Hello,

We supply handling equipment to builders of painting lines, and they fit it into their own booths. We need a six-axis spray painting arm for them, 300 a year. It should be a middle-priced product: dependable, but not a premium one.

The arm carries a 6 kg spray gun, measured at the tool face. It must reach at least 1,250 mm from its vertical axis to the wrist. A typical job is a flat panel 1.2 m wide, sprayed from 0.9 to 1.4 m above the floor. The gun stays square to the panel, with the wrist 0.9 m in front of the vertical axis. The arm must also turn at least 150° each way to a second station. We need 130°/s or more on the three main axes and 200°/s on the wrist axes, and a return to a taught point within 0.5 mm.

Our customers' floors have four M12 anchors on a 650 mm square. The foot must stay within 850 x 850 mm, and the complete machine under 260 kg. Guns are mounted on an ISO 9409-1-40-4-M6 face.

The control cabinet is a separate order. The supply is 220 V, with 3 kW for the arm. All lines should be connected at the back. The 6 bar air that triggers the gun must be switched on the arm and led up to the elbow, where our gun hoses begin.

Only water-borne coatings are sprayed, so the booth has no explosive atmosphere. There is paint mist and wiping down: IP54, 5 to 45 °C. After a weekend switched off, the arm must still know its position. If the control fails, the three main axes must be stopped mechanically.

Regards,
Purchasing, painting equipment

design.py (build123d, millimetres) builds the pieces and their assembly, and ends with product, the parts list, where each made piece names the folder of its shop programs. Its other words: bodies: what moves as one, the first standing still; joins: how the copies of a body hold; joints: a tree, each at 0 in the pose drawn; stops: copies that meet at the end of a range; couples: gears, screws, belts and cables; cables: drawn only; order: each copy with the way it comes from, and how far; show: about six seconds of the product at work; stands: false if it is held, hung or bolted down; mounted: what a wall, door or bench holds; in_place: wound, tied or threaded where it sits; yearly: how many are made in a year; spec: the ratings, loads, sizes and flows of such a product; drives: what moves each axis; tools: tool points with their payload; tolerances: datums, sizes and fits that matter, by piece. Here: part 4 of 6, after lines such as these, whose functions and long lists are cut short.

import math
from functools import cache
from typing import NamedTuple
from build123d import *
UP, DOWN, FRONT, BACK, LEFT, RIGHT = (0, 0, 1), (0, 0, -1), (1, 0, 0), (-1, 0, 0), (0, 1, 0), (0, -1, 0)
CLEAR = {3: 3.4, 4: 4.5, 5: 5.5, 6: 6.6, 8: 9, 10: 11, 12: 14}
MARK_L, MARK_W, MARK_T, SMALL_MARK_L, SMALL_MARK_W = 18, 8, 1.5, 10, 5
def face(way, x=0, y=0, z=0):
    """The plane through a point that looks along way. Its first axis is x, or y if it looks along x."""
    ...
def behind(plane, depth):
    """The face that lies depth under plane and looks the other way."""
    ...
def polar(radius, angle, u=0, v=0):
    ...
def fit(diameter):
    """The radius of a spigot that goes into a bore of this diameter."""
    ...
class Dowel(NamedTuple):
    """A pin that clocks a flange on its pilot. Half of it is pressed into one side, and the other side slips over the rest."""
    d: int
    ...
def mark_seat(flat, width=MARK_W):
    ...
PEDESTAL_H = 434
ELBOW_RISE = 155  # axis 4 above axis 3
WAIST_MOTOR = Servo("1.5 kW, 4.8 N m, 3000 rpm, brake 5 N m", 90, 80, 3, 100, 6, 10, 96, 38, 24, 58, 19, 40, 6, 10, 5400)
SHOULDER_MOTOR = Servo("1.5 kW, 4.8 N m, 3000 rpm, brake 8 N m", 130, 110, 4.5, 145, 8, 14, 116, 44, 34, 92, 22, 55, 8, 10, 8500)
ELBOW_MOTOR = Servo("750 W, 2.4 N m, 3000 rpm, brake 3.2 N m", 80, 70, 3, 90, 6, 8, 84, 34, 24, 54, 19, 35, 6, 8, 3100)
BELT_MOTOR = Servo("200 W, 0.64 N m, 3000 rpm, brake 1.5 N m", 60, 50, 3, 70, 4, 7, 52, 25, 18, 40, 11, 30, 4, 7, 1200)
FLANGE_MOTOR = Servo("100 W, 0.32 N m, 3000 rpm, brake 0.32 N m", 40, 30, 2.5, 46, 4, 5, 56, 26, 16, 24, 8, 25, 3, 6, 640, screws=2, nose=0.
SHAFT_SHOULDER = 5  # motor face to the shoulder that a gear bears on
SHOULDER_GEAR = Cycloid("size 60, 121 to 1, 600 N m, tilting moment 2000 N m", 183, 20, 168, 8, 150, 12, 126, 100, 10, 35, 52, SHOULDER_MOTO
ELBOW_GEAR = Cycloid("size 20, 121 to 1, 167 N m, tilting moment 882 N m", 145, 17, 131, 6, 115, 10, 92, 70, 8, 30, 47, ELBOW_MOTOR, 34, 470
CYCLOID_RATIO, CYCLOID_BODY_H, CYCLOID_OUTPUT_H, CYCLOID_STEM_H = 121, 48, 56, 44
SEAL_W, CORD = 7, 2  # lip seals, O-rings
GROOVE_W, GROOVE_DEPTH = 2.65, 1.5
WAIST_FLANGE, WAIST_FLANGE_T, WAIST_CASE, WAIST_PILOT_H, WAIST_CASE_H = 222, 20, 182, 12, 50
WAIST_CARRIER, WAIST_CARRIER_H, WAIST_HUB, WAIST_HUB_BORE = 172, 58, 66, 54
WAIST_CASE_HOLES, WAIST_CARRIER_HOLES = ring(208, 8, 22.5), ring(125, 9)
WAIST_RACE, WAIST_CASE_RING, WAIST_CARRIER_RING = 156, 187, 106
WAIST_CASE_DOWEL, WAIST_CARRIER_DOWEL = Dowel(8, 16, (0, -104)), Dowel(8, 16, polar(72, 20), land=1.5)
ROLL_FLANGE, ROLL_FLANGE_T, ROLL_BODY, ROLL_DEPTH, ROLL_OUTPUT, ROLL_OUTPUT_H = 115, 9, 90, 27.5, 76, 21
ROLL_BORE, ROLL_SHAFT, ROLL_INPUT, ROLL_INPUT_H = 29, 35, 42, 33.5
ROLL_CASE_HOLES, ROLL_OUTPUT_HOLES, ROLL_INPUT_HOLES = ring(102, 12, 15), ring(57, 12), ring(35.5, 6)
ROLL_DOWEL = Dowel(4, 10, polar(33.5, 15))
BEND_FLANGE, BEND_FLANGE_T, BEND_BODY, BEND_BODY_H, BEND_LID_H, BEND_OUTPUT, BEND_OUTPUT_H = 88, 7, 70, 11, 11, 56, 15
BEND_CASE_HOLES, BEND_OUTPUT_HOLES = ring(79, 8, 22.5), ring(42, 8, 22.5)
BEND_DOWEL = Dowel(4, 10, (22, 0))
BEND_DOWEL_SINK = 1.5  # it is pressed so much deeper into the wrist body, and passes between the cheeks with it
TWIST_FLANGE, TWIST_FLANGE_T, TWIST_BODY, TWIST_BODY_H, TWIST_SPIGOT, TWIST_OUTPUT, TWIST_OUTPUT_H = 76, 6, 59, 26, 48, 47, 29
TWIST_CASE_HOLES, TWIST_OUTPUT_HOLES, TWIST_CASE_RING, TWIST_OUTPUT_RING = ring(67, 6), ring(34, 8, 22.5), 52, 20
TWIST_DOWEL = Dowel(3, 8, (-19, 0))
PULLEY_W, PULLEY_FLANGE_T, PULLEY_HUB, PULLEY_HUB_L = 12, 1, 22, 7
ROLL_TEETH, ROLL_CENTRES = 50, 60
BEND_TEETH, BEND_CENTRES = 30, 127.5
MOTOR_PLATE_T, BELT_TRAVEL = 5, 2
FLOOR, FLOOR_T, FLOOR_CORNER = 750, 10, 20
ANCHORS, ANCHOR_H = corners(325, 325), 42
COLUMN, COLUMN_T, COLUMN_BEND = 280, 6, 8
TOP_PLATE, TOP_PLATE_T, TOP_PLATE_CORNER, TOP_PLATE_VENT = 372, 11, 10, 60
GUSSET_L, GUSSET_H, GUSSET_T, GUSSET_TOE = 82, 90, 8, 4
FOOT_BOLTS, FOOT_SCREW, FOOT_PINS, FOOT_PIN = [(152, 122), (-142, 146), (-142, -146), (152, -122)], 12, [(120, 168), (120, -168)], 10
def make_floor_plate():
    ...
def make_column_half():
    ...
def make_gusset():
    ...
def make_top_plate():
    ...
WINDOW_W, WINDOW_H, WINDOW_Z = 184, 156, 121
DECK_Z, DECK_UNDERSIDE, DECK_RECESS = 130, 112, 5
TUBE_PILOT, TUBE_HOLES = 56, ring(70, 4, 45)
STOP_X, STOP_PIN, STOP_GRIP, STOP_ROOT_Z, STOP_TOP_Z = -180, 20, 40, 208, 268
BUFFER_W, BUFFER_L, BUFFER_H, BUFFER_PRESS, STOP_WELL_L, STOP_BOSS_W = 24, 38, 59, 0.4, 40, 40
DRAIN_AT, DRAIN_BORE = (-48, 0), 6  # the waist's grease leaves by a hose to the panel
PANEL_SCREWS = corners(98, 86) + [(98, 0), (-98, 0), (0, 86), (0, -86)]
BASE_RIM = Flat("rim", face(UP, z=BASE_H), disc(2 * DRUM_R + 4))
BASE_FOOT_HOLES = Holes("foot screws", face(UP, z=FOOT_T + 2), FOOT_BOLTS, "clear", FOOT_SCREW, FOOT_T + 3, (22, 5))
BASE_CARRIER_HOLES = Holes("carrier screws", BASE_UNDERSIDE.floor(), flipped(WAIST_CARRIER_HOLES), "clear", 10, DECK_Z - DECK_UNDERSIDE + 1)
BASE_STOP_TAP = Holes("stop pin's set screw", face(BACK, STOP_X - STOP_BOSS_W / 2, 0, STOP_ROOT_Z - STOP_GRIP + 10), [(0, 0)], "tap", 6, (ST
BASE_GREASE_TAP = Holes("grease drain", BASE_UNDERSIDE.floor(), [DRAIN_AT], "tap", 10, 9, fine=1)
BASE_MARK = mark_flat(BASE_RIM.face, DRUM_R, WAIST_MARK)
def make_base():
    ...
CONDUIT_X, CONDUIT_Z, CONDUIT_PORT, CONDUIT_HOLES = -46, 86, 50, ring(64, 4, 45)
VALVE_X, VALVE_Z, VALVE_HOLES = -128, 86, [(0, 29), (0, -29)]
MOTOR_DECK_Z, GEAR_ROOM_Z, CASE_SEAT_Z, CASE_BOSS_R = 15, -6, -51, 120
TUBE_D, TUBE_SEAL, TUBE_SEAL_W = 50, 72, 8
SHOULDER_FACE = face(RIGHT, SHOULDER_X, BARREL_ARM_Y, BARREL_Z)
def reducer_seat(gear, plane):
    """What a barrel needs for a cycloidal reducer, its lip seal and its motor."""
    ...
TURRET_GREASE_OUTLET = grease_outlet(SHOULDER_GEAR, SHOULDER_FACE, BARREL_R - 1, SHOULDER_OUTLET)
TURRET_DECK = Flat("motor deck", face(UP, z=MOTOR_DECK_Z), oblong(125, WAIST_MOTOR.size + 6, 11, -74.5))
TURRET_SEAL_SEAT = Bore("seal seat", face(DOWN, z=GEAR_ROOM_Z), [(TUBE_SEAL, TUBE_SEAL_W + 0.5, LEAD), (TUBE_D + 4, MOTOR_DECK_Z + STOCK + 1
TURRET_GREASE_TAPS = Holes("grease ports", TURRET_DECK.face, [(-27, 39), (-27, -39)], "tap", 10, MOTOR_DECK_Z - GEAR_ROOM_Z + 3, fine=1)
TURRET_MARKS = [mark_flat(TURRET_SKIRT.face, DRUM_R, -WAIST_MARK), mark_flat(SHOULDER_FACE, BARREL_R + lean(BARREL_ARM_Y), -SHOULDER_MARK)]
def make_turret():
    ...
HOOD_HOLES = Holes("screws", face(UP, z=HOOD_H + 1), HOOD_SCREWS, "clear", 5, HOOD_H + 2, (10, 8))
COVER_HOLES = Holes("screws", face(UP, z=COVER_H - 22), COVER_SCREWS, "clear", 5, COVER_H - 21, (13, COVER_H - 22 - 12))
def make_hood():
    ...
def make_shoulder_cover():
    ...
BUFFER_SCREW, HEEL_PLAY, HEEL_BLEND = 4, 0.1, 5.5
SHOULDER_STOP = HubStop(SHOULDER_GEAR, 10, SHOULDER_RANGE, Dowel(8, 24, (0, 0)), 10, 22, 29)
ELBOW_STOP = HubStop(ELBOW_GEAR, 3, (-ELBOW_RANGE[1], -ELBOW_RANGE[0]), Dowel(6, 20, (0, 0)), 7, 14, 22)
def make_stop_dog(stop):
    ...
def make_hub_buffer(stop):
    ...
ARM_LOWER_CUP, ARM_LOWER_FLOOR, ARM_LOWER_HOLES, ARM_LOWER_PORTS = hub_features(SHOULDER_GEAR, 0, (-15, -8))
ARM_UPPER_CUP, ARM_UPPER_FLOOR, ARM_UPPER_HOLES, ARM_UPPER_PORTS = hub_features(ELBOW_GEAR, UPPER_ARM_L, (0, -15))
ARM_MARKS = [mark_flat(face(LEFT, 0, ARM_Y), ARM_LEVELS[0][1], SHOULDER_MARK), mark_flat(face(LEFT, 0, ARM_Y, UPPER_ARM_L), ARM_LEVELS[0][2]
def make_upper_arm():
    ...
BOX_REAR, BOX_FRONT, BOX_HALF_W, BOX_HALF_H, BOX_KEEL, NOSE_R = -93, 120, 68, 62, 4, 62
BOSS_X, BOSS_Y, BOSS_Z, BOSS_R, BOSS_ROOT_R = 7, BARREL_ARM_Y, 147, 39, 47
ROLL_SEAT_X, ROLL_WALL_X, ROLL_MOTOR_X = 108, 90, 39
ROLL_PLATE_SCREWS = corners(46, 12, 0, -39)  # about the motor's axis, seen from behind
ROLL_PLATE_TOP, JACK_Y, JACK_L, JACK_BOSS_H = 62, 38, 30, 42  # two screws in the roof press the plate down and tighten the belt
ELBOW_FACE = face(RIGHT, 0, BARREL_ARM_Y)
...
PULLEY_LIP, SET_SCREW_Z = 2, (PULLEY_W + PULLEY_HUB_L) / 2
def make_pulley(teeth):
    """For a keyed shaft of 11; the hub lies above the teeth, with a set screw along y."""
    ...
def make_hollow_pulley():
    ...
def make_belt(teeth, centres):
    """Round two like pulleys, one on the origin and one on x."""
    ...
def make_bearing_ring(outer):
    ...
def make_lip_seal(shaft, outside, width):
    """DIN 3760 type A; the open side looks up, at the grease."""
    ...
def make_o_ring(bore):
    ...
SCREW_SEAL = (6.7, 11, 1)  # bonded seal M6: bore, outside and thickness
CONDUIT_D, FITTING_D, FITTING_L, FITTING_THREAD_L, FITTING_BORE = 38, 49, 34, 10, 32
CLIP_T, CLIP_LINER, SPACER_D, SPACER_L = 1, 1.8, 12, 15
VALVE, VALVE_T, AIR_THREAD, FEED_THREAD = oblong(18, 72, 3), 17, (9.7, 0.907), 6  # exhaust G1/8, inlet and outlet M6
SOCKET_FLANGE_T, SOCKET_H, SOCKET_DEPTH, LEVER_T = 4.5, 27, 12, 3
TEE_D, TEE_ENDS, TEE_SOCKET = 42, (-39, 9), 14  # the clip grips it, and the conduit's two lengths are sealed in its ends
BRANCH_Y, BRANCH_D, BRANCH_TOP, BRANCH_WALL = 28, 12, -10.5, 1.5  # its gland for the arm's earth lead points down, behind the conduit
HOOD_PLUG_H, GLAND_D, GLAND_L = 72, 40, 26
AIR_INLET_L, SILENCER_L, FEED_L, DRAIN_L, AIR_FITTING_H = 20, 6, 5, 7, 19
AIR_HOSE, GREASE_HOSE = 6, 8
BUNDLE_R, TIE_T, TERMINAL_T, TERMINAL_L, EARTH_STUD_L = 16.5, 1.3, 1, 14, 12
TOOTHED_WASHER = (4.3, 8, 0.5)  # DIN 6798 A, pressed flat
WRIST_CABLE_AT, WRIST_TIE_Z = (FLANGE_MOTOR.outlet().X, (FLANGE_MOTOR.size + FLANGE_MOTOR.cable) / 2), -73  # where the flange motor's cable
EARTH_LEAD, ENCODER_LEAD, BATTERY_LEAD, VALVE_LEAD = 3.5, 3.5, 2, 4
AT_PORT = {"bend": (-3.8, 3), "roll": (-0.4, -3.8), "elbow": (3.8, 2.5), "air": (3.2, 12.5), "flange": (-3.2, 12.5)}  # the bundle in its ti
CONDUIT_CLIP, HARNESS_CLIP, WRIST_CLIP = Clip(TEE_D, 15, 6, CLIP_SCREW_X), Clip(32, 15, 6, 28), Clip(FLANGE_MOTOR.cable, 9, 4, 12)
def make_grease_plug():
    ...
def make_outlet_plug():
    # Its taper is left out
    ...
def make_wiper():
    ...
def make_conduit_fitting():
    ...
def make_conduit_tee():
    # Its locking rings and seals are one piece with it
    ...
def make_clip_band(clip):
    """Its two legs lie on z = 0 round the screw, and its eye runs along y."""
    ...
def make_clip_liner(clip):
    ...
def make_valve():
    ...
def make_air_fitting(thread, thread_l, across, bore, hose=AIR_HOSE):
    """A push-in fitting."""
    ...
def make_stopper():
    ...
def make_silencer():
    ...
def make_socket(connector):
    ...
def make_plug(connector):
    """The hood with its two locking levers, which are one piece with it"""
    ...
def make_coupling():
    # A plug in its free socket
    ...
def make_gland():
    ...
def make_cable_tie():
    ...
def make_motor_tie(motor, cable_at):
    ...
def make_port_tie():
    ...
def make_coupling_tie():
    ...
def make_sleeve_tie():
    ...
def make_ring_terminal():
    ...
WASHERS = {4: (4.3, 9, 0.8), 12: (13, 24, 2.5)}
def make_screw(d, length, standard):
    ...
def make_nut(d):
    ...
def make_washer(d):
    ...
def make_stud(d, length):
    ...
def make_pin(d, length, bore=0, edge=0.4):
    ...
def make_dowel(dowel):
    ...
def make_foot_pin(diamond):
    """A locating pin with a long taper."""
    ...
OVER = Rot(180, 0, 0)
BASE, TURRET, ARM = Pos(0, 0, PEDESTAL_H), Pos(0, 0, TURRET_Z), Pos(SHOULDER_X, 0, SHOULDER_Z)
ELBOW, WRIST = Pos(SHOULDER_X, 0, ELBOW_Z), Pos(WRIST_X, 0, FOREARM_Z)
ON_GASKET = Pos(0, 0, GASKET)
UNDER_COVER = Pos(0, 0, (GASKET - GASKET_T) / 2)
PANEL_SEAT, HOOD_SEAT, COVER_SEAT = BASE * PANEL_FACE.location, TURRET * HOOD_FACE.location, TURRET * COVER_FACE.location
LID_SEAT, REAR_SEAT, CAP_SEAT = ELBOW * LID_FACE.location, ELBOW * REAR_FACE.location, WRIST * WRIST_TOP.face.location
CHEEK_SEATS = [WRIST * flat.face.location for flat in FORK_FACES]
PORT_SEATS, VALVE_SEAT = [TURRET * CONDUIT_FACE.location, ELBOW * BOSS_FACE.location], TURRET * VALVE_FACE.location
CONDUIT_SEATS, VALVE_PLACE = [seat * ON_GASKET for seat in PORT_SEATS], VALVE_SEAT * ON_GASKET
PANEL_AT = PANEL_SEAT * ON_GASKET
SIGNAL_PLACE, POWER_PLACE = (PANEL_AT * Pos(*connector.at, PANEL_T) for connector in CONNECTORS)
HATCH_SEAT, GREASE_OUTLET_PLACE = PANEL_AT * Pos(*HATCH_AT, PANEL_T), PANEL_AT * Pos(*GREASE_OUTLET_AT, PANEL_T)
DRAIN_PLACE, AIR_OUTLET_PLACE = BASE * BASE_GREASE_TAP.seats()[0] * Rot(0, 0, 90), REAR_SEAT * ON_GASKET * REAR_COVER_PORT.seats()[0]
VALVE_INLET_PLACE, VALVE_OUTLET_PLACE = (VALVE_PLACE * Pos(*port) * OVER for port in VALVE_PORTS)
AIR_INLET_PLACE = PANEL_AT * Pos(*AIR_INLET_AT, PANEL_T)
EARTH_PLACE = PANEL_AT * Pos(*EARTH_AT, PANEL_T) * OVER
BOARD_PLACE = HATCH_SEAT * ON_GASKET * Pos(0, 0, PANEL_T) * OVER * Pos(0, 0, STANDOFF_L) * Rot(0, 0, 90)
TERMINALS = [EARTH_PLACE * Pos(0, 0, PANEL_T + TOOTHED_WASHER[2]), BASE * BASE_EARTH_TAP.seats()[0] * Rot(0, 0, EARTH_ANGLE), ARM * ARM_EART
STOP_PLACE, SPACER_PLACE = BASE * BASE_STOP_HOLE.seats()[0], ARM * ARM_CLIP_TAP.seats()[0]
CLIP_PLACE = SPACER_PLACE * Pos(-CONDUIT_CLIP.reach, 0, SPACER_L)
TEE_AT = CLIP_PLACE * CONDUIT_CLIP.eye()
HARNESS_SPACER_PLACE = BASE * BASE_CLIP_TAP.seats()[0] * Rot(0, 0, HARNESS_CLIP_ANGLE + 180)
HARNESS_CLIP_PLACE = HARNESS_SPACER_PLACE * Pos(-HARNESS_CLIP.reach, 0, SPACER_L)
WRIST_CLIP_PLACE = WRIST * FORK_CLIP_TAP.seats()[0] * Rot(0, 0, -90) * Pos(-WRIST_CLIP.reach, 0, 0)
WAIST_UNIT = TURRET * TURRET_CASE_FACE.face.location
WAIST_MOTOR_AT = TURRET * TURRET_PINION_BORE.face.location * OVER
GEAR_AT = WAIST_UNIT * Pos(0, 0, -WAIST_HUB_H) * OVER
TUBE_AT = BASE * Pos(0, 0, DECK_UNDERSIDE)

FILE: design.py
BRACKET_AT = TURRET * TURRET_DECK.face.location * Rot(0, 0, 90)
SHOULDER_UNIT, ELBOW_UNIT = TURRET * SHOULDER_FACE.location, ELBOW * ELBOW_FACE.location
SHOULDER_MOTOR_AT = SHOULDER_UNIT * Pos(0, 0, -SHOULDER_GEAR.motor_depth) * Rot(0, 0, 180)
ELBOW_MOTOR_AT = ELBOW_UNIT * Pos(0, 0, -ELBOW_GEAR.motor_depth) * Rot(0, 0, 90)

ROLL_UNIT = ELBOW * ELBOW_ROLL_SEAT.floor().location
ROLL_INPUT_AT = ROLL_UNIT * Rot(0, 0, -90)
ROLL_BELT_AT = ROLL_INPUT_AT * Pos(0, 0, -ROLL_INPUT_H - PULLEY_W / 2)
ROLL_PLATE_AT = ELBOW * behind(ROLL_MOTOR_FACE.offset(MOTOR_PLATE_T), 0).location
ROLL_MOTOR_AT = ROLL_PLATE_AT * Rot(0, 0, 90)
ROLL_PULLEY_AT = ROLL_BELT_AT * Pos(ROLL_CENTRES, 0, 0) * Rot(0, 180, 0)
SHELF_AT, ROLL_AXIS = ELBOW * Pos(0, 0, ELBOW_RISE - BRACKET_T / 2), ELBOW * face(FRONT, z=ELBOW_RISE).location
PORT_TIE_AT = ELBOW * face(RIGHT, BOSS_X, PORT_TIE_Y, BOSS_Z).location
COUPLINGS = [ROLL_AXIS * Pos(COUPLING_Y, side * (COUPLING_H + BRACKET_T) / 2, COUPLING_X - COUPLING_L / 2) for side in (-1, 1)]  # the wrist's cables part here, so that the roll belt comes off
COLLAR_AT = ROLL_UNIT * Pos(0, 0, COLLAR_X - ROLL_SEAT_X)
FOREARM_AT = COLLAR_AT * Pos(0, 0, COLLAR_L)
FOREARM_BRACKET_AT, FOREARM_TIE_AT = WRIST * Pos(0, 0, -BRACKET_T / 2), WRIST * face(FRONT, FOREARM_TIE_X - TIE_W / 2).location

BEND_UNIT = WRIST * FORK_POCKETS[0].face.location * OVER
BEND_INPUT_AT = BEND_UNIT * Rot(0, 0, 180 / BEND_TEETH)
BEND_PLATE_AT = WRIST * BEND_MOTOR_FACE.location
BEND_MOTOR_AT = BEND_PLATE_AT * Rot(0, 0, 90)
BEND_BELT_H = BEND_SHAFT_L - PULLEY_HUB_L - PULLEY_W / 2
BEND_PULLEYS = [BEND_PLATE_AT * Pos(0, 0, BEND_BELT_H), BEND_INPUT_AT * OVER * Pos(0, 0, BEND_BELT_H)]
TRUNNION_AT = WRIST * FORK_POCKETS[1].face.location * OVER
BEARING_AT = WRIST * WRIST_BEARING_SEAT.floor().location
ADAPTER_AT = WRIST * Pos(0, 0, BLOCK_BOTTOM)
TWIST_UNIT = ADAPTER_AT * OVER * Pos(0, 0, ADAPTER_T)
FLANGE_MOTOR_AT = TWIST_UNIT * Pos(0, 0, -TWIST_SEAT_H) * Rot(0, 0, 90)
TOOL_AT = TWIST_UNIT * Pos(0, 0, TWIST_OUTPUT_H)

IN_GROOVE = GROOVE_DEPTH - CORD / 2

MARKS = [frame * mark_seat(flat) for frame, flats in ((BASE, [BASE_MARK]), (TURRET, TURRET_MARKS), (ARM, ARM_MARKS), (ELBOW, ELBOW_MARKS), (COLLAR_AT, [COLLAR_MARK]), (WRIST, [FORK_MARK, WRIST_MARK])) for flat in flats]
FLANGE_MARKS = [frame * mark_seat(flat, SMALL_MARK_W) for frame, flat in ((TWIST_UNIT, TWIST_CASE_MARK), (TOOL_AT, TOOL_MARK))]
GREASE_PLUGS = [TURRET * seat for seat in TURRET_GREASE_TAPS.seats()] + [ARM * seat for seat in ARM_LOWER_PORTS.seats() + ARM_UPPER_PORTS.seats()]
OUTLET_PLUGS = [TURRET * TURRET_GREASE_OUTLET[0].seats()[0], ELBOW * ELBOW_GREASE_OUTLET[0].seats()[0]]


class Pinned(NamedTuple):
    """A dowel, where it stands, and the piece that it is pressed into."""
    dowel: Dowel
    place: Location
    seat: str

    def piece(self):
        return make_dowel(self.dowel)


DOWELS = {name: Pinned(dowel, dowel.place(frame, z), seat) for name, dowel, frame, z, seat in (
    ("Waist case dowel", WAIST_CASE_DOWEL, WAIST_UNIT, 0, "Waist reducer case"),
    ("Waist carrier dowel", WAIST_CARRIER_DOWEL, WAIST_UNIT, WAIST_CARRIER_H, "Base"),
    ("Shoulder case dowel", SHOULDER_GEAR.case_dowel(), SHOULDER_UNIT, 0, "Shoulder reducer case"),
    ("Shoulder output dowel", SHOULDER_GEAR.output_dowel(), SHOULDER_UNIT, CYCLOID_OUTPUT_H, "Shoulder reducer output"),
    ("Elbow case dowel", ELBOW_GEAR.case_dowel(), ELBOW_UNIT, 0, "Elbow reducer case"),
    ("Elbow output dowel", ELBOW_GEAR.output_dowel(), ELBOW_UNIT, CYCLOID_OUTPUT_H, "Elbow reducer output"),
    ("Roll dowel", ROLL_DOWEL, ROLL_UNIT, ROLL_OUTPUT_H, "Collar"),
    ("Forearm dowel", FOREARM_DOWEL, FOREARM_AT, 0, "Collar"),
    ("Bend dowel", BEND_DOWEL, BEND_UNIT, BEND_OUTPUT_H + BEND_DOWEL_SINK, "Wrist body"),
    ("Twist dowel", TWIST_DOWEL, TOOL_AT, 0, "Twist reducer output"))}


def dog_place(unit, stop):
    return unit * Rot(0, 0, stop.angle()) * Pos(0, 0, stop.gear.flange_t)


def dog_dowel_places(unit, stop):
    return [dowel.place(dog_place(unit, stop)) for dowel in stop.dowels()]


def buffer_places(unit, stop):
    return [unit * Rot(0, 0, angle) * Pos(stop.radius(), 0, stop.floor()) * Rot(0, 0, way * (90 - stop.rake())) * OVER for angle, way in zip(stop.ends(), (-1, 1))]


def buffer_screws(unit, stop, length):
    return Screws(BUFFER_SCREW, length, [place * stop.buffer_hole().seats()[0] for place in buffer_places(unit, stop)])


def seal_place(unit, gear):
    return unit * Pos(0, 0, -reducer_seat(gear, Plane.XY)[0].steps[1][1])


class Screws(NamedTuple):
    """A set of like screws, and where their heads bear."""
    d: int
    length: int
    seats: list
    finish: str = "blackened steel"
    standard: str = "ISO4762"

    def piece(self):
        return make_screw(self.d, self.length, self.standard)


def through(frame, holes, length, finish="blackened steel"):
    """The screws in the clearance holes of a made piece."""
    return Screws(holes.size, length, [frame * seat for seat in holes.seats()], finish, "ISO10642" if holes.kind == "sunk" else "ISO4762")


def on(frame, points, z=0):
    return [frame * Pos(u, v, z) for u, v in points]


def motor_screws(frame, motor, length):
    return Screws(motor.screw, length, [seat * OVER for seat in on(frame, motor.holes(), -motor.flange_t)])


def input_seat(unit, gear):
    return unit * Pos(0, 0, gear.motor.shaft_l - gear.motor_depth + INPUT_SCREW_GRIP)


def input_screw(unit, gear):
    return Screws(gear.motor.end_screw(), 30, [input_seat(unit, gear) * Pos(0, 0, SCREW_SEAL[2])])


def set_screws(*pulleys):
    return Screws(4, 5, [pulley * face(LEFT, 0, fit(BELT_MOTOR.shaft_d) + 5, SET_SCREW_Z).location for pulley in pulleys], standard="ISO4026")


GREEN, GREY = "#8fe06e paint", "#b9b4ae paint"
ROLL_WASHERS = on(ELBOW * ROLL_MOTOR_FACE.location, ROLL_PLATE_SCREWS, MOTOR_PLATE_T)
BEND_WASHERS = on(BEND_PLATE_AT, BEND_PLATE_SCREWS, MOTOR_PLATE_T)
# Every screw is set with thread lock, which also seals those that go through a wall. Heads that bear on aluminium are torqued as class 8.8.
SCREWS = {
    "Foot screw": through(BASE, BASE_FOOT_HOLES, 40),
    "Stop pin screw": Screws(BASE_STOP_TAP.size, 10, [BASE * seat for seat in BASE_STOP_TAP.seats(10 + fit(STOP_PIN) - STOP_BOSS_W / 2)], standard="ISO4026"),
    "Earth screw": Screws(4, 8, [TERMINALS[1] * Pos(0, 0, TERMINAL_T)], "zinc steel"),
    "Arm earth screw": Screws(4, 8, [TERMINALS[2] * Pos(0, 0, TERMINAL_T)], "zinc steel"),
    "Harness clip screw": Screws(HARNESS_CLIP.screw, 25, [HARNESS_SPACER_PLACE * Pos(0, 0, SPACER_L + 2 * CLIP_T)]),
    "Wrist clip screw": Screws(WRIST_CLIP.screw, 8, [WRIST_CLIP_PLACE * Pos(WRIST_CLIP.reach, 0, 2 * CLIP_T)]),
    "Carrier screw": through(BASE, BASE_CARRIER_HOLES, 35),
    "Centre tube screw": through(TUBE_AT, TUBE_FLANGE_HOLES, 16),
    "Panel screw": Screws(5, 16, on(PANEL_AT, PANEL_SCREWS, PANEL_T)),
    "Socket screw": Screws(4, 10, on(SIGNAL_PLACE, SIGNAL_CONNECTOR.holes(), SOCKET_FLANGE_T) + on(POWER_PLACE, POWER_CONNECTOR.holes(), SOCKET_FLANGE_T)),
    "Battery cover screw": Screws(4, 10, on(HATCH_SEAT * ON_GASKET, HATCH_SCREWS, PANEL_T)),
    "Board screw": Screws(3, 6, on(BOARD_PLACE, BOARD_HOLES, BOARD_T)),
    "Waist case screw": Screws(10, 35, on(WAIST_UNIT, WAIST_CASE_HOLES, WAIST_FLANGE_T)),
    "Centre gear screw": through(GEAR_AT, GEAR_HOLES, 20),
    "Pinion screw with thread lock": Screws(WAIST_MOTOR.end_screw(), 16, on(WAIST_MOTOR_AT, [(0, 0)], SHAFT_SHOULDER + PINION_L + END_WASHER_T)),
    "Waist motor screw": motor_screws(WAIST_MOTOR_AT, WAIST_MOTOR, 20),
    "Bracket screw": Screws(5, 8, on(BRACKET_AT, TUBE_HOLES[:2], BRACKET_T)),
    "Hood screw": through(HOOD_SEAT * ON_GASKET, HOOD_HOLES, 20, GREEN),
    "Valve screw": Screws(4, 20, on(VALVE_PLACE, VALVE_HOLES, VALVE_T - 4)),
    "Turret conduit screw": through(CONDUIT_SEATS[0], CONDUIT_PLATE_HOLES, 16, GREEN),
    "Shoulder case screw": Screws(SHOULDER_GEAR.screw, 35, on(SHOULDER_UNIT, SHOULDER_STOP.other_holes(), SHOULDER_GEAR.flange_t)),
    "Shoulder dog screw": through(dog_place(SHOULDER_UNIT, SHOULDER_STOP), SHOULDER_STOP.dog_holes(), 60),
    "Shoulder buffer screw": buffer_screws(SHOULDER_UNIT, SHOULDER_STOP, 25),
    "Shoulder motor screw": motor_screws(SHOULDER_MOTOR_AT, SHOULDER_MOTOR, 25),
    "Shoulder input screw": input_screw(SHOULDER_UNIT, SHOULDER_GEAR),
    "Shoulder cover screw": through(COVER_SEAT * ON_GASKET, COVER_HOLES, 25, GREEN),
    "Shoulder output screw": through(ARM, ARM_LOWER_HOLES, 35, GREEN),
    "Elbow output screw": through(ARM, ARM_UPPER_HOLES, 35, GREEN),
    "Clip screw": Screws(6, 25, [SPACER_PLACE * Pos(0, 0, SPACER_L + 2 * CLIP_T)]),
    "Elbow case screw": Screws(ELBOW_GEAR.screw, 30, on(ELBOW_UNIT, ELBOW_STOP.other_holes(), ELBOW_GEAR.flange_t)),
    "Elbow dog screw": through(dog_place(ELBOW_UNIT, ELBOW_STOP), ELBOW_STOP.dog_holes(), 55),
    "Elbow buffer screw": buffer_screws(ELBOW_UNIT, ELBOW_STOP, 16),
    "Elbow motor screw": motor_screws(ELBOW_MOTOR_AT, ELBOW_MOTOR, 20),
    "Elbow input screw": input_screw(ELBOW_UNIT, ELBOW_GEAR),
    "Elbow lid screw": through(LID_SEAT * ON_GASKET, LID_HOLES, 25, GREEN),
    "Elbow cover screw": through(REAR_SEAT * ON_GASKET, REAR_COVER_HOLES, 16, GREEN),
    "Elbow conduit screw": through(CONDUIT_SEATS[1], CONDUIT_PLATE_HOLES, 16, GREEN),
    "Roll case screw": Screws(4, 20, on(ROLL_UNIT, ROLL_CASE_HOLES, ROLL_FLANGE_T)),
    "Roll pulley screw": Screws(3, 16, on(ROLL_BELT_AT * OVER, ROLL_INPUT_HOLES, PULLEY_W / 2)),
    "Roll motor screw": motor_screws(ROLL_MOTOR_AT, BELT_MOTOR, 12),
    "Roll set screw": set_screws(ROLL_PULLEY_AT),
    "Roll plate screw": Screws(4, 16, [seat * Pos(0, 0, WASHERS[4][2]) for seat in ROLL_WASHERS]),
    "Roll jack screw": Screws(ELBOW_JACK_TAPS.size, JACK_L, on(ELBOW * ELBOW_JACK_TAPS.face.location, ELBOW_JACK_TAPS.at, ROLL_PLATE_TOP + JACK_L - ROLL_CENTRES - BOX_HALF_H), GREEN, "ISO4026"),
    "Loom bracket screw": through(SHELF_AT, LOOM_BRACKET_HOLES, 10),
    "Forearm bracket screw": through(FOREARM_BRACKET_AT, FOREARM_BRACKET_HOLES, 10),
    "Collar screw": through(COLLAR_AT, COLLAR_HOLES, 16),
    "Forearm screw": Screws(5, 25, on(FOREARM_AT, FOREARM_SCREWS, FOREARM_FLANGE_T), GREEN),
    "Fork screw": Screws(4, 12, [FOREARM_AT * holes.seats()[0] for holes in FOREARM_JOINT_HOLES], GREEN, "ISO10642"),
    "Bend case screw": Screws(4, 16, on(BEND_UNIT * OVER, BEND_CASE_HOLES, BEND_FLANGE_T)),
    "Bend output screw": through(WRIST, WRIST_OUTPUT_HOLES, 12),
    "Bend motor screw": motor_screws(BEND_MOTOR_AT, BELT_MOTOR, 12),
    "Bend set screw": set_screws(*BEND_PULLEYS),
    "Bend plate screw": Screws(4, 16, [seat * Pos(0, 0, WASHERS[4][2]) for seat in BEND_WASHERS]),
    "Trunnion screw": through(TRUNNION_AT, TRUNNION_FLANGE_HOLES, 16),
    "Left cover screw": through(CHEEK_SEATS[0] * ON_GASKET, FORK_COVER_HOLES, 12, GREEN),
    "Right cover screw": through(CHEEK_SEATS[1] * ON_GASKET, FORK_COVER_HOLES, 12, GREEN),
    "Cap screw": through(CAP_SEAT * ON_GASKET, CAP_HOLES, 12, GREEN),
    "Flange motor screw": motor_screws(FLANGE_MOTOR_AT, FLANGE_MOTOR, 12),
    "Twist case screw": Screws(4, 20, on(TWIST_UNIT, TWIST_CASE_HOLES, TWIST_FLANGE_T), GREEN),
    "Wave generator screw": Screws(FLANGE_MOTOR.end_screw(), 10, on(FLANGE_MOTOR_AT, [(0, 0)], FLANGE_MOTOR.shaft_l + RUN + WAVE_WEB)),
    "Tool flange screw": through(TOOL_AT, TOOL_HOLES, 12),
}

# ---------------------------------------------------------------- Ways, as lists of (body, point, direction): the conduit, and the cables inside

BEND_RADIUS = 3.2  # in cable diameters
BOARD_PLUGS, BOARD_PLUG_H = [(12 * k - 30, -16) for k in range(6)], 7
LOOP_HALF, LOOP_Z, LOOP_BEND = 115, 30, 55  # the waist's free loop under the deck
COIL_R, COIL_Y, COIL_TURNS, COIL_BEND = 23, -57, 2, 18.6  # the flange motor's cable, round axis 5 under the fork cover


def spot(body, frame, x, y, z):
    return body, (frame * Pos(x, y, z)).position


def run(radius, *corners):
    """Straights between corners (body, point), joined by bends of that radius."""
    legs = [(b[1] - a[1]).normalized() for a, b in zip(corners, corners[1:])]
    way = [(*corners[0], legs[0])]
    for (body, point), before, after in zip(corners[1:], legs, legs[1:]):
        cut = radius * math.tan(math.radians(before.get_angle(after) / 2))
        way += [(body, point - before * cut, before), (body, point + after * cut, after)] if cut > 0.1 else [(body, point, after)]
    return way + [(*corners[-1], legs[-1])]


def strand(way, across):
    """A cable of a bundle, so far beside the bundle's first point."""
    across, points = Vector(across), []
    for (body, point, heading), before in zip(way, way[:1] + way):
        if (turn := before[2].cross(heading)).length > 1e-6:
            across = across.rotate(Axis((0, 0, 0), turn), before[2].get_angle(heading))
        points.append((body, point + across, heading))
    return points


def onward(way, d, lead, *corners):
    """The way goes straight on for lead, then round the corners."""
    body, point, heading = way[-1]
    return way + run(BEND_RADIUS * d, (body, point), (body, point + heading * lead), *corners)[1:]


def plug_of(body, frame, motor, lead):
    x, y, z = motor.outlet()
    return spot(body, frame, x, y + lead, z), spot(body, frame, x, y, z)


def backward(way):
    return [(body, point, -heading) for body, point, heading in way[::-1]]


def at_clip(along):
    return spot("base", HARNESS_CLIP_PLACE, 0, along, HARNESS_CLIP.radius())


def into(socket, lead, u=0, v=0):
    return spot("base", socket, u, v, -SOCKET_DEPTH - lead), spot("base", socket, u, v, -SOCKET_DEPTH)


def waist_loop(place, *corners):
    """From the turret's tie down the centre tube and once round the base to its clip: 945 hang free, which is 175 degrees a metre at the end of the waist's range."""
    loop = [spot("base", BASE, LOOP_HALF * u, LOOP_HALF * v, LOOP_Z) for u, v in ((0, 0), (-1, 0), (-1, 1), (1, 1))]
    return strand(run(LOOP_BEND, spot("turret", BRACKET_AT, 0, 0, TIE_Z), *loop, at_clip(128), at_clip(0), *corners), (*place, 0))


def riser(place):
    """From the power socket to the turret's tie. place: where it lies in the bundle."""
    return backward(waist_loop(place, at_clip(-100), *into(POWER_PLACE, 40)))


def branch(place, d, *corners):
    """Cores that leave their motor's cable at the clip in the base."""
    return onward(waist_loop(place)[-1:], d, 60, *corners)


def air_riser(place):
    inlet = [spot("base", AIR_INLET_PLACE, 0, 0, -AIR_INLET_L - lead) for lead in (40, 0)]
    return backward(onward(waist_loop(place), AIR_HOSE, 70, spot("base", BASE, -175, 50, 105), *inlet))


CONDUIT_MOUTH = CONDUIT_PLATE_T + FITTING_L
CONDUIT = [(*spot(body, frame, *point), Vector(heading).normalized()) for body, frame, point, heading in (
    ("turret", CONDUIT_SEATS[0], (0, 0, CONDUIT_MOUTH - 17), RIGHT),
    ("turret", CONDUIT_SEATS[0], (0, 0, CONDUIT_MOUTH), RIGHT),
    ("turret", TURRET, (45, -245, 35), (0.85, -0.3, -0.45)),
    ("turret", TURRET, (134, -256, 28), (0.9, 0.05, 0.4)),
    ("turret", TURRET, (184, -231, 142), (-0.2, 0.35, 0.9)),
    *[("upper arm", TEE_AT, (0, 0, z), UP) for z in (TEE_ENDS[0], TEE_ENDS[0] + TEE_SOCKET - BRANCH_WALL, TEE_ENDS[1] - TEE_SOCKET, TEE_ENDS[1])],
    ("upper arm", ARM, (0, -174, 131), (0, 0.62, 0.78)),
    ("upper arm", ARM, (0, -149, 220), UP),
    ("upper arm", ARM, (0, -150, 440), UP),
    ("upper arm", ARM, (-6, -200, 548), (-0.25, -0.65, 0.7)),
    ("elbow", ELBOW, (-30, -251, 30), (0.05, 0.05, 1)),
    ("elbow", CONDUIT_SEATS[1], (0, 0, CONDUIT_MOUTH), LEFT),
    ("elbow", CONDUIT_SEATS[1], (0, 0, CONDUIT_MOUTH - 17), LEFT))]
PAST_TEE = [body for body, _, _ in CONDUIT].index("upper arm") + 2
ARM_BUNDLE = (1, -6.5)  # its place in the centre tube
IN_CONDUIT = {"elbow": (-5, 0), "roll": (0, -5.7), "bend": (4.6, 0), "flange": (0, 5.2), "air": (-7.5, 7), "earth": (-7.5, -5.5)}
IN_TUBE = {"waist": (-1.5, 10.5), "shoulder": (9, 6), "valve": (-11, 4.5), "hose": (-11, -2), **{name: (ARM_BUNDLE[0] + u, ARM_BUNDLE[1] + v) for name, (u, v) in IN_CONDUIT.items()}}
MOTOR_CABLES = [IN_TUBE[name] for name in ("waist", "shoulder", "elbow", "roll", "bend", "flange")]


def in_conduit(name):
    """From the turret's tie to the fitting on the elbow."""
    centre = onward(riser(ARM_BUNDLE)[-1:], 11, CONDUIT_Z - MOTOR_DECK_Z - TIE_Z, spot("turret", CONDUIT_SEATS[0], 0, 0, -28), spot("turret", CONDUIT_SEATS[0], 0, 0, 0))
    return strand(centre + CONDUIT, (*IN_CONDUIT[name], 0))


def through_port_tie(name):
    return [(*spot("elbow", PORT_TIE_AT, *AT_PORT[name], z), Vector(LEFT)) for z in (TIE_LAND, -TIE_W / 2)]


def up_the_arm(name):
    return riser(IN_TUBE[name])[:-1] + in_conduit(name) + (through_port_tie(name) if name in AT_PORT else [])


def gun_hose():
    """From the valve up the conduit to the back of the elbow."""
    way = in_conduit("air")[-len(CONDUIT) - 1:] + through_port_tie("air")
    feed = onward(backward(way[:1]), AIR_HOSE, 40, *[spot("turret", VALVE_OUTLET_PLACE, 0, 0, h) for h in (40, AIR_FITTING_H)])
    return onward(backward(feed) + way[1:], AIR_HOSE, 35, *[spot("elbow", AIR_OUTLET_PLACE, 0, 0, -AIR_INLET_L - lead) for lead in (55, 0)])


def grease_hose():
    """From the foot of the waist's reducer to the panel."""
    drop = [spot("base", DRAIN_PLACE, 0, 0, h) for h in (AIR_FITTING_H, DECK_UNDERSIDE - WINDOW_Z + GREASE_OUTLET_AT[1])]
    return run(BEND_RADIUS * GREASE_HOSE, *drop, *[spot("base", GREASE_OUTLET_PLACE, 0, 0, -AIR_INLET_L - lead) for lead in (30, 0)])


def arm_earth():
    """It turns about in the tee, and leaves by the gland for the hub."""
    way = up_the_arm("earth")
    inside, turn = [body for body, _, _ in way].index("upper arm"), BRANCH_TOP - BRANCH_WALL - EARTH_LEAD / 2 - 0.25
    branch = [spot("upper arm", TEE_AT, 0, BRANCH_Y, z) for z in (turn, TEE_ENDS[0] - 5)]
    return onward(way[:inside + 1], EARTH_LEAD, turn - TEE_ENDS[0], *branch, *[spot("upper arm", TERMINALS[2], TERMINAL_L + lead, 0, TERMINAL_T + EARTH_LEAD / 2) for lead in (5, 0)])


def to_valve(way, d, rise, short):
    return onward(way, d, 64 + rise, spot("turret", TURRET, -30, -54, 108 + rise), spot("turret", VALVE_PLACE, 0, rise, -40), spot("turret", VALVE_PLACE, 0, rise, -short))


def to_coupling(name, d, coupling):
    """Along the shelf's arm, and back into the front of its coupling."""
    lead = BOSS_X + AT_PORT[name][0] - COUPLING_X - COUPLING_L / 2
    return onward(up_the_arm(name), d, 6, *[spot("elbow", coupling, 0, 0, COUPLING_L + h) for h in (lead, 0)])


def down_the_forearm(coupling, side, d, lead):
    """The corners from the back of a coupling, about onto axis 4, and along it through the sleeve and the tube. lead: how far the last lies past the forearm's tie.
    The loom twists between that tie and the one at the elbow's rear: nothing else holds it there, and all its bends lie outside."""
    level, turn = side * (BRACKET_T + d) / 2, BEND_RADIUS * d
    about = [spot("elbow", coupling, 0, 0, h) for h in (0, -turn)]
    tied = [spot("elbow", ROLL_AXIS, 0, level, x) for x in (COUPLING_X - COUPLING_L / 2 - turn, SLEEVE_TIE_X + TIE_W / 2)]
    return [*about, *tied, *[spot("forearm", FOREARM_TIE_AT, 0, level, along) for along in (0, TIE_W + lead)]]

def to_bend_motor():
    """From the coupling to the tie in the fork's neck, and round the motor's brake into its plug."""
    d = BELT_MOTOR.cable
    return run(3 * d, *down_the_forearm(COUPLINGS[0], -1, d, 23), *plug_of("forearm", BEND_MOTOR_AT, BELT_MOTOR, 26))


def through_the_wrist():
    """From the coupling to the clip on the cheek, round a coil that opens and closes with axis 5, and through the trunnion to the tie on the motor."""
    d, eye = FLANGE_MOTOR.cable, WRIST_CLIP.radius()
    outer = COIL_Y - COIL_TURNS * d
    cheek = run(COIL_BEND, *down_the_forearm(COUPLINGS[1], 1, d, 16), spot("forearm", WRIST, -156, -55, 14), spot("forearm", WRIST, -110, -55, 16),
                *[spot("forearm", WRIST_CLIP_PLACE, 0, along, eye) for along in (-14, 12)], *[spot("forearm", WRIST, x, outer, COIL_R) for x in (-12, 0)])
    coil = []
    for k in range(1, 8 * COIL_TURNS):
        x, z = polar(COIL_R, 90 - 45 * k)
        coil.append((*spot("forearm", WRIST, x, outer + d * k / 8, z), Vector(z, d / math.tau, -x).normalized()))
    inward = [spot("wrist", WRIST, *point) for point in ((0, COIL_Y, COIL_R), (19, COIL_Y, COIL_R), (19, -58, -9), (1, -47, -17))]
    outlet = FLANGE_MOTOR.outlet()
    beside = [spot("wrist", FLANGE_MOTOR_AT, *WRIST_CABLE_AT, z) for z in (WRIST_TIE_Z + 15, outlet.Z)]
    return cheek + coil + run(COIL_BEND, *inward, *beside, spot("wrist", FLANGE_MOTOR_AT, *outlet))


def earth_lead(terminal, lead, contact):
    """To the frame of the power socket."""
    return run(BEND_RADIUS * EARTH_LEAD, *[spot("base", terminal, TERMINAL_L, 0, TERMINAL_T + h) for h in (0, lead)], *into(POWER_PLACE, 30, 8, contact))


def listed(point, digits=2):
    return [round(v, digits) for v in point]


def cable(d, finish, way):
    return {"d": d, "finish": finish, "through": [[body, listed(point), listed(heading, 3)] for body, point, heading in way]}


if __name__ == "__main__":
    column_half, gusset, zero_mark, conduit_plate = make_column_half(), make_gusset(), make_zero_mark(), make_conduit_plate()
    fork_cover, fork_gasket, conduit_gasket, terminal = make_fork_cover(), make_fork_gasket(), make_conduit_gasket(), make_ring_terminal()
    assembly = Compound(children=[
        Location() * make_floor_plate(),  # Floor plate-1
        *[Rot(0, 0, angle) * Pos(0, 0, FLOOR_T) * column_half for angle in (0, 180)],  # Column half
        *[Rot(0, 0, angle) * Pos(COLUMN / 2, GUSSET_T / 2, FLOOR_T) * Rot(90, 0, 0) * gusset for angle in (0, 90, 180, 270)],  # Gusset
        Pos(0, 0, PEDESTAL_H - TOP_PLATE_T) * make_top_plate(),  # Top plate-1
        *[Pos(x, y, ANCHOR_H) * make_stud(12, ANCHOR_H) for x, y in ANCHORS],  # Anchor stud
        *[Pos(x, y, FLOOR_T) * make_washer(12) for x, y in ANCHORS],  # Anchor washer
        *[Pos(x, y, FLOOR_T + WASHERS[12][2]) * make_nut(12) for x, y in ANCHORS],  # Anchor nut
        Pos(*FOOT_PINS[0], PEDESTAL_H - TOP_PLATE_T) * make_foot_pin(diamond=False),  # Foot dowel-1
        Pos(*FOOT_PINS[1], PEDESTAL_H - TOP_PLATE_T) * make_foot_pin(diamond=True),  # Foot diamond pin-1
        BASE * make_base(),  # Base-1
        STOP_PLACE * Pos(0, 0, -STOP_GRIP) * make_stop_pin(),  # Stop pin-1
        STOP_PLACE * make_stop_buffer(),  # Stop buffer-1
        BASE * BASE_RIM.face.location * make_wiper(),  # Waist wiper-1
        PANEL_SEAT * UNDER_COVER * make_panel_gasket(),  # Panel gasket-1
        PANEL_AT * make_connector_panel(),  # Connector panel-1
        SIGNAL_PLACE * make_socket(SIGNAL_CONNECTOR),  # Connector socket-1
        SIGNAL_PLACE * make_plug(SIGNAL_CONNECTOR),  # Connector plug-1
        SIGNAL_PLACE * Pos(0, 0, SOCKET_H + HOOD_PLUG_H) * make_gland(),  # Connector gland-1
        POWER_PLACE * make_socket(POWER_CONNECTOR),  # Power socket-1
        POWER_PLACE * make_plug(POWER_CONNECTOR),  # Power plug-1
        POWER_PLACE * Pos(0, 0, SOCKET_H + HOOD_PLUG_H) * make_gland(),  # Power gland-1
        HATCH_SEAT * UNDER_COVER * make_battery_gasket(),  # Battery gasket-1
        HATCH_SEAT * ON_GASKET * make_battery_cover(),  # Battery cover-1
        DRAIN_PLACE * make_air_fitting(BASE_GREASE_TAP.size, DRAIN_L, 14, DRAIN_BORE, GREASE_HOSE),  # Drain fitting-1
        GREASE_OUTLET_PLACE * make_air_fitting(GREASE_OUTLET_HOLE, AIR_INLET_L, 19, DRAIN_BORE, GREASE_HOSE),  # Grease outlet-1
        GREASE_OUTLET_PLACE * OVER * Pos(0, 0, PANEL_T) * make_nut(GREASE_OUTLET_HOLE),  # Grease outlet nut-1
        GREASE_OUTLET_PLACE * Pos(0, 0, AIR_FITTING_H) * make_stopper(),  # Grease outlet stopper-1
        AIR_INLET_PLACE * make_air_fitting(AIR_INLET_HOLE, AIR_INLET_L, 17, 4),  # Air inlet-1
        AIR_INLET_PLACE * OVER * Pos(0, 0, PANEL_T) * make_nut(AIR_INLET_HOLE),  # Air inlet nut-1
        EARTH_PLACE * make_pin(EARTH_STUD, EARTH_STUD_L),  # Earth stud-1
        *[place * terminal for place in TERMINALS],  # Earth terminal
        EARTH_PLACE * Pos(0, 0, PANEL_T) * make_pin(TOOTHED_WASHER[1], TOOTHED_WASHER[2], TOOTHED_WASHER[0], 0.1),  # Earth washer-1
        TERMINALS[0] * Pos(0, 0, TERMINAL_T) * make_nut(EARTH_STUD),  # Earth nut-1
        *[BOARD_PLACE * Pos(u, v, -STANDOFF_L) * make_pin(STANDOFF_D, STANDOFF_L, 3, 0.1) for u, v in BOARD_HOLES],  # Board standoff
        BOARD_PLACE * make_battery_board(),  # Battery board-1
        TUBE_AT * make_centre_tube(),  # Centre tube-1
        TUBE_AT * Pos(0, 0, TUBE_GROOVE_Z) * make_o_ring(TUBE_GROOVE_D),  # Centre tube O-ring-1
        BRACKET_AT * make_harness_bracket(),  # Harness bracket-1
        BRACKET_AT * Pos(0, 0, TIE_Z - TIE_W / 2) * make_cable_tie(),  # Cable tie-1
        HARNESS_CLIP_PLACE * make_clip_band(HARNESS_CLIP),  # Harness clip band-1
        HARNESS_CLIP_PLACE * HARNESS_CLIP.eye() * make_clip_liner(HARNESS_CLIP),  # Harness clip liner-1
        WAIST_UNIT * make_waist_carrier(),  # Waist reducer carrier-1
        WAIST_UNIT * make_waist_case(),  # Waist reducer case-1
        WAIST_UNIT * make_waist_hub(),  # Waist reducer input hub-1
        *[WAIST_UNIT * Pos(0, 0, z) * make_main_bearing(WAIST_RACE) for z in WAIST_RACES],  # Waist main bearing
        WAIST_UNIT * Pos(0, 0, IN_GROOVE) * make_o_ring(WAIST_CASE_RING),  # Waist case O-ring-1
        WAIST_UNIT * Pos(0, 0, WAIST_CARRIER_H - IN_GROOVE) * make_o_ring(WAIST_CARRIER_RING),  # Waist carrier O-ring-1
        GEAR_AT * make_centre_gear(),  # Centre gear-1
        WAIST_MOTOR_AT * Pos(0, 0, SHAFT_SHOULDER) * make_pinion(),  # Pinion-1
        WAIST_MOTOR_AT * Pos(0, 0, SHAFT_SHOULDER + PINION_L) * make_end_washer(),  # Pinion washer-1
        WAIST_MOTOR_AT * make_stator(WAIST_MOTOR),  # Waist motor stator-1
        WAIST_MOTOR_AT * make_rotor(WAIST_MOTOR),  # Waist motor rotor-1
        WAIST_MOTOR_AT * make_brake(WAIST_MOTOR),  # Waist motor brake-1
        WAIST_MOTOR_AT * make_encoder(WAIST_MOTOR),  # Waist motor encoder-1
        WAIST_MOTOR_AT * make_motor_plug(WAIST_MOTOR),  # Waist motor plug-1
        TURRET * make_turret(),  # Turret-1
        TURRET * TURRET_SEAL_SEAT.floor().location * make_lip_seal(TUBE_D, TUBE_SEAL, TUBE_SEAL_W),  # Waist lip seal-1
        HOOD_SEAT * UNDER_COVER * make_hood_gasket(),  # Hood gasket-1
        HOOD_SEAT * ON_GASKET * make_hood(),  # Hood-1
        VALVE_SEAT * UNDER_COVER * make_valve_gasket(),  # Valve gasket-1
        VALVE_PLACE * make_valve(),  # Gun valve-1
        VALVE_INLET_PLACE * make_air_fitting(FEED_THREAD, FEED_L, 12, 3),  # Valve inlet-1
        VALVE_OUTLET_PLACE * make_air_fitting(FEED_THREAD, FEED_L, 12, 3),  # Valve outlet-1
        VALVE_PLACE * Pos(0, 0, VALVE_T) * make_silencer(),  # Valve silencer-1
        AIR_OUTLET_PLACE * make_air_fitting(AIR_INLET_HOLE, AIR_INLET_L, 17, 4),  # Air outlet-1
        AIR_OUTLET_PLACE * OVER * Pos(0, 0, REAR_COVER_T) * make_nut(AIR_INLET_HOLE),  # Air outlet nut-1
        *[seat * UNDER_COVER * conduit_gasket for seat in PORT_SEATS],  # Conduit gasket
        *[seat * conduit_plate for seat in CONDUIT_SEATS],  # Conduit plate
        *[seat * Pos(0, 0, CONDUIT_PLATE_T) * make_conduit_fitting() for seat in CONDUIT_SEATS],  # Conduit fitting
        SHOULDER_UNIT * make_cycloid_case(SHOULDER_STOP),  # Shoulder reducer case-1
        SHOULDER_UNIT * make_cycloid_output(SHOULDER_GEAR),  # Shoulder reducer output-1
        SHOULDER_UNIT * make_input_gear(SHOULDER_GEAR),  # Shoulder reducer input gear-1
        *[SHOULDER_UNIT * Pos(0, 0, z) * make_main_bearing(SHOULDER_GEAR.output) for z in CYCLOID_RACES],  # Shoulder main bearing
        SHOULDER_UNIT * Pos(0, 0, IN_GROOVE) * make_o_ring(SHOULDER_GEAR.case_ring()),  # Shoulder case O-ring-1
        SHOULDER_UNIT * Pos(0, 0, CYCLOID_OUTPUT_H - IN_GROOVE) * make_o_ring(SHOULDER_GEAR.output_ring()),  # Shoulder output O-ring-1
        input_seat(SHOULDER_UNIT, SHOULDER_GEAR) * make_pin(SCREW_SEAL[1], SCREW_SEAL[2], SCREW_SEAL[0], 0.1),  # Shoulder input seal-1
        seal_place(SHOULDER_UNIT, SHOULDER_GEAR) * make_lip_seal(SHOULDER_GEAR.hub, SHOULDER_GEAR.seal, SEAL_W),  # Shoulder lip seal-1
        SHOULDER_MOTOR_AT * make_stator(SHOULDER_MOTOR),  # Shoulder motor stator-1
        SHOULDER_UNIT * Pos(0, 0, -SHOULDER_GEAR.motor_depth) * make_rotor(SHOULDER_MOTOR),  # Shoulder motor rotor-1
        SHOULDER_MOTOR_AT * make_brake(SHOULDER_MOTOR),  # Shoulder motor brake-1
        SHOULDER_MOTOR_AT * make_encoder(SHOULDER_MOTOR),  # Shoulder motor encoder-1
        SHOULDER_MOTOR_AT * make_motor_plug(SHOULDER_MOTOR),  # Shoulder motor plug-1
        COVER_SEAT * UNDER_COVER * make_shoulder_gasket(),  # Shoulder gasket-1
        COVER_SEAT * ON_GASKET * make_shoulder_cover(),  # Shoulder cover-1
        ARM * make_upper_arm(),  # Upper arm-1
        dog_place(SHOULDER_UNIT, SHOULDER_STOP) * make_stop_dog(SHOULDER_STOP),  # Shoulder stop dog-1
        dog_place(ELBOW_UNIT, ELBOW_STOP) * make_stop_dog(ELBOW_STOP),  # Elbow stop dog-1
        *[place * make_dowel(SHOULDER_STOP.dowel) for place in dog_dowel_places(SHOULDER_UNIT, SHOULDER_STOP)],  # Shoulder dog dowel
        *[place * make_dowel(ELBOW_STOP.dowel) for place in dog_dowel_places(ELBOW_UNIT, ELBOW_STOP)],  # Elbow dog dowel
        *[place * make_hub_buffer(SHOULDER_STOP) for place in buffer_places(SHOULDER_UNIT, SHOULDER_STOP)],  # Shoulder buffer
        *[place * make_hub_buffer(ELBOW_STOP) for place in buffer_places(ELBOW_UNIT, ELBOW_STOP)],  # Elbow buffer
        *[place * make_pin(SPACER_D, SPACER_L, CLEAR[6]) for place in (SPACER_PLACE, HARNESS_SPACER_PLACE)],  # Clip spacer
        CLIP_PLACE * make_clip_band(CONDUIT_CLIP),  # Conduit clip band-1
        TEE_AT * make_clip_liner(CONDUIT_CLIP),  # Conduit clip liner-1
        TEE_AT * make_conduit_tee(),  # Conduit tee-1
        ELBOW * make_elbow_housing(),  # Elbow housing-1
        ELBOW_UNIT * make_cycloid_case(ELBOW_STOP),  # Elbow reducer case-1
        ELBOW_UNIT * make_cycloid_output(ELBOW_GEAR),  # Elbow reducer output-1
        ELBOW_UNIT * make_input_gear(ELBOW_GEAR),  # Elbow reducer input gear-1
        *[ELBOW_UNIT * Pos(0, 0, z) * make_main_bearing(ELBOW_GEAR.output) for z in CYCLOID_RACES],  # Elbow main bearing
        ELBOW_UNIT * Pos(0, 0, IN_GROOVE) * make_o_ring(ELBOW_GEAR.case_ring()),  # Elbow case O-ring-1
        ELBOW_UNIT * Pos(0, 0, CYCLOID_OUTPUT_H - IN_GROOVE) * make_o_ring(ELBOW_GEAR.output_ring()),  # Elbow output O-ring-1
        input_seat(ELBOW_UNIT, ELBOW_GEAR) * make_pin(SCREW_SEAL[1], SCREW_SEAL[2], SCREW_SEAL[0], 0.1),  # Elbow input seal-1
        seal_place(ELBOW_UNIT, ELBOW_GEAR) * make_lip_seal(ELBOW_GEAR.hub, ELBOW_GEAR.seal, SEAL_W),  # Elbow lip seal-1
        ELBOW_MOTOR_AT * make_stator(ELBOW_MOTOR),  # Elbow motor stator-1
        ELBOW_UNIT * Pos(0, 0, -ELBOW_GEAR.motor_depth) * make_rotor(ELBOW_MOTOR),  # Elbow motor rotor-1
        ELBOW_MOTOR_AT * make_brake(ELBOW_MOTOR),  # Elbow motor brake-1
        ELBOW_MOTOR_AT * make_encoder(ELBOW_MOTOR),  # Elbow motor encoder-1
        ELBOW_MOTOR_AT * make_motor_plug(ELBOW_MOTOR),  # Elbow motor plug-1
        LID_SEAT * UNDER_COVER * make_lid_gasket(),  # Lid gasket-1
        LID_SEAT * ON_GASKET * make_elbow_lid(),  # Elbow lid-1
        REAR_SEAT * UNDER_COVER * make_elbow_gasket(),  # Elbow gasket-1
        REAR_SEAT * ON_GASKET * make_elbow_cover(),  # Elbow cover-1
        ROLL_UNIT * make_roll_case(),  # Roll reducer case-1
        ROLL_UNIT * make_roll_output(),  # Roll reducer output-1
        ROLL_INPUT_AT * make_roll_input(),  # Roll reducer input-1
        ROLL_BELT_AT * make_hollow_pulley(),  # Roll hollow pulley-1
        ROLL_BELT_AT * make_belt(ROLL_TEETH, ROLL_CENTRES),  # Roll belt-1
        ROLL_PULLEY_AT * make_pulley(ROLL_TEETH),  # Roll motor pulley-1
        ROLL_PLATE_AT * make_roll_motor_plate(),  # Roll motor plate-1
        *[seat * make_washer(4) for seat in ROLL_WASHERS],  # Roll plate washer
        ROLL_MOTOR_AT * make_stator(BELT_MOTOR),  # Roll motor stator-1
        ROLL_MOTOR_AT * make_rotor(BELT_MOTOR),  # Roll motor rotor-1
        ROLL_MOTOR_AT * make_brake(BELT_MOTOR),  # Roll motor brake-1
        ROLL_MOTOR_AT * make_encoder(BELT_MOTOR),  # Roll motor encoder-1
        ROLL_MOTOR_AT * make_motor_plug(BELT_MOTOR),  # Roll motor plug-1
        SHELF_AT * make_loom_bracket(),  # Loom bracket-1
        *[place * make_coupling() for place in COUPLINGS],  # Wrist cable plug
        PORT_TIE_AT * Pos(0, 0, -TIE_W / 2) * make_port_tie(),  # Port cable tie-1
        ROLL_AXIS * Pos(COUPLING_Y, 0, COUPLING_X - TIE_W / 2) * make_coupling_tie(),  # Coupling cable tie-1
        ROLL_AXIS * Pos(0, 0, SLEEVE_TIE_X - TIE_W / 2) * make_sleeve_tie(),  # Sleeve cable tie-1
        COLLAR_AT * make_collar(),  # Collar-1
        COLLAR_AT * COLLAR_HOLES.face.location * OVER * make_cable_sleeve(),  # Cable sleeve-1
        FOREARM_AT * make_forearm_tube(),  # Forearm tube-1
        WRIST * make_fork(),  # Fork-1
        *[seat * UNDER_COVER * fork_gasket for seat in CHEEK_SEATS],  # Fork gasket
        *[seat * ON_GASKET * fork_cover for seat in CHEEK_SEATS],  # Fork cover
        BEND_UNIT * make_bend_case(),  # Bend reducer case-1
        BEND_UNIT * make_bend_output(),  # Bend reducer output-1
        BEND_INPUT_AT * make_bend_input(),  # Bend reducer input-1
        *[place * make_pulley(BEND_TEETH) for place in BEND_PULLEYS],  # Bend pulley
        BEND_PULLEYS[0] * make_belt(BEND_TEETH, BEND_CENTRES),  # Bend belt-1
        BEND_PLATE_AT * make_bend_motor_plate(),  # Bend motor plate-1
        *[seat * make_washer(4) for seat in BEND_WASHERS],  # Bend plate washer
        BEND_MOTOR_AT * make_stator(BELT_MOTOR),  # Bend motor stator-1
        BEND_PLATE_AT * make_rotor(BELT_MOTOR),  # Bend motor rotor-1
        BEND_MOTOR_AT * make_brake(BELT_MOTOR),  # Bend motor brake-1
        BEND_MOTOR_AT * make_encoder(BELT_MOTOR),  # Bend motor encoder-1
        BEND_MOTOR_AT * make_motor_plug(BELT_MOTOR),  # Bend motor plug-1
        FOREARM_BRACKET_AT * make_forearm_bracket(),  # Forearm bracket-1
        FOREARM_TIE_AT * make_sleeve_tie(),  # Forearm cable tie-1
        TRUNNION_AT * make_trunnion(),  # Trunnion-1
        WRIST_CLIP_PLACE * make_clip_band(WRIST_CLIP),  # Wrist clip band-1
        WRIST_CLIP_PLACE * WRIST_CLIP.eye() * make_clip_liner(WRIST_CLIP),  # Wrist clip liner-1
        FLANGE_MOTOR_AT * Pos(0, 0, WRIST_TIE_Z - TIE_W) * make_motor_tie(FLANGE_MOTOR, WRIST_CABLE_AT),  # Wrist cable tie-1
        BEARING_AT * make_bearing_ring(outer=False),  # Wrist bearing inner ring-1
        BEARING_AT * make_bearing_ring(outer=True),  # Wrist bearing outer ring-1
        WRIST * make_wrist_body(),  # Wrist body-1
        CAP_SEAT * UNDER_COVER * make_cap_gasket(),  # Cap gasket-1
        CAP_SEAT * ON_GASKET * make_wrist_cap(),  # Wrist cap-1
        ADAPTER_AT * make_motor_adapter(),  # Motor adapter-1
        FLANGE_MOTOR_AT * make_stator(FLANGE_MOTOR),  # Flange motor stator-1
        TWIST_UNIT * Pos(0, 0, -TWIST_SEAT_H) * make_rotor(FLANGE_MOTOR),  # Flange motor rotor-1
        FLANGE_MOTOR_AT * make_brake(FLANGE_MOTOR),  # Flange motor brake-1
        FLANGE_MOTOR_AT * make_encoder(FLANGE_MOTOR),  # Flange motor encoder-1
        FLANGE_MOTOR_AT * make_motor_plug(FLANGE_MOTOR),  # Flange motor plug-1
        TWIST_UNIT * make_twist_case(),  # Twist reducer case-1
        TWIST_UNIT * make_twist_output(),  # Twist reducer output-1
        TWIST_UNIT * make_wave_generator(),  # Twist wave generator-1
        TWIST_UNIT * Pos(0, 0, IN_GROOVE) * make_o_ring(TWIST_CASE_RING),  # Twist case O-ring-1
        TOOL_AT * Pos(0, 0, -IN_GROOVE) * make_o_ring(TWIST_OUTPUT_RING),  # Twist output O-ring-1
        TOOL_AT * make_tool_flange(),  # Tool flange-1
        *[place * zero_mark for place in MARKS],  # Zero mark
        *[place * make_flange_zero_mark() for place in FLANGE_MARKS],  # Flange zero mark
        *[seat * make_grease_plug() for seat in GREASE_PLUGS],  # Grease plug
        *[seat * make_outlet_plug() for seat in OUTLET_PLUGS],  # Grease outlet plug
        DOWELS["Waist case dowel"].place * DOWELS["Waist case dowel"].piece(),  # Waist case dowel-1
        DOWELS["Waist carrier dowel"].place * DOWELS["Waist carrier dowel"].piece(),  # Waist carrier dowel-1
        DOWELS["Shoulder case dowel"].place * DOWELS["Shoulder case dowel"].piece(),  # Shoulder case dowel-1
        DOWELS["Shoulder output dowel"].place * DOWELS["Shoulder output dowel"].piece(),  # Shoulder output dowel-1
        DOWELS["Elbow case dowel"].place * DOWELS["Elbow case dowel"].piece(),  # Elbow case dowel-1
        DOWELS["Elbow output dowel"].place * DOWELS["Elbow output dowel"].piece(),  # Elbow output dowel-1
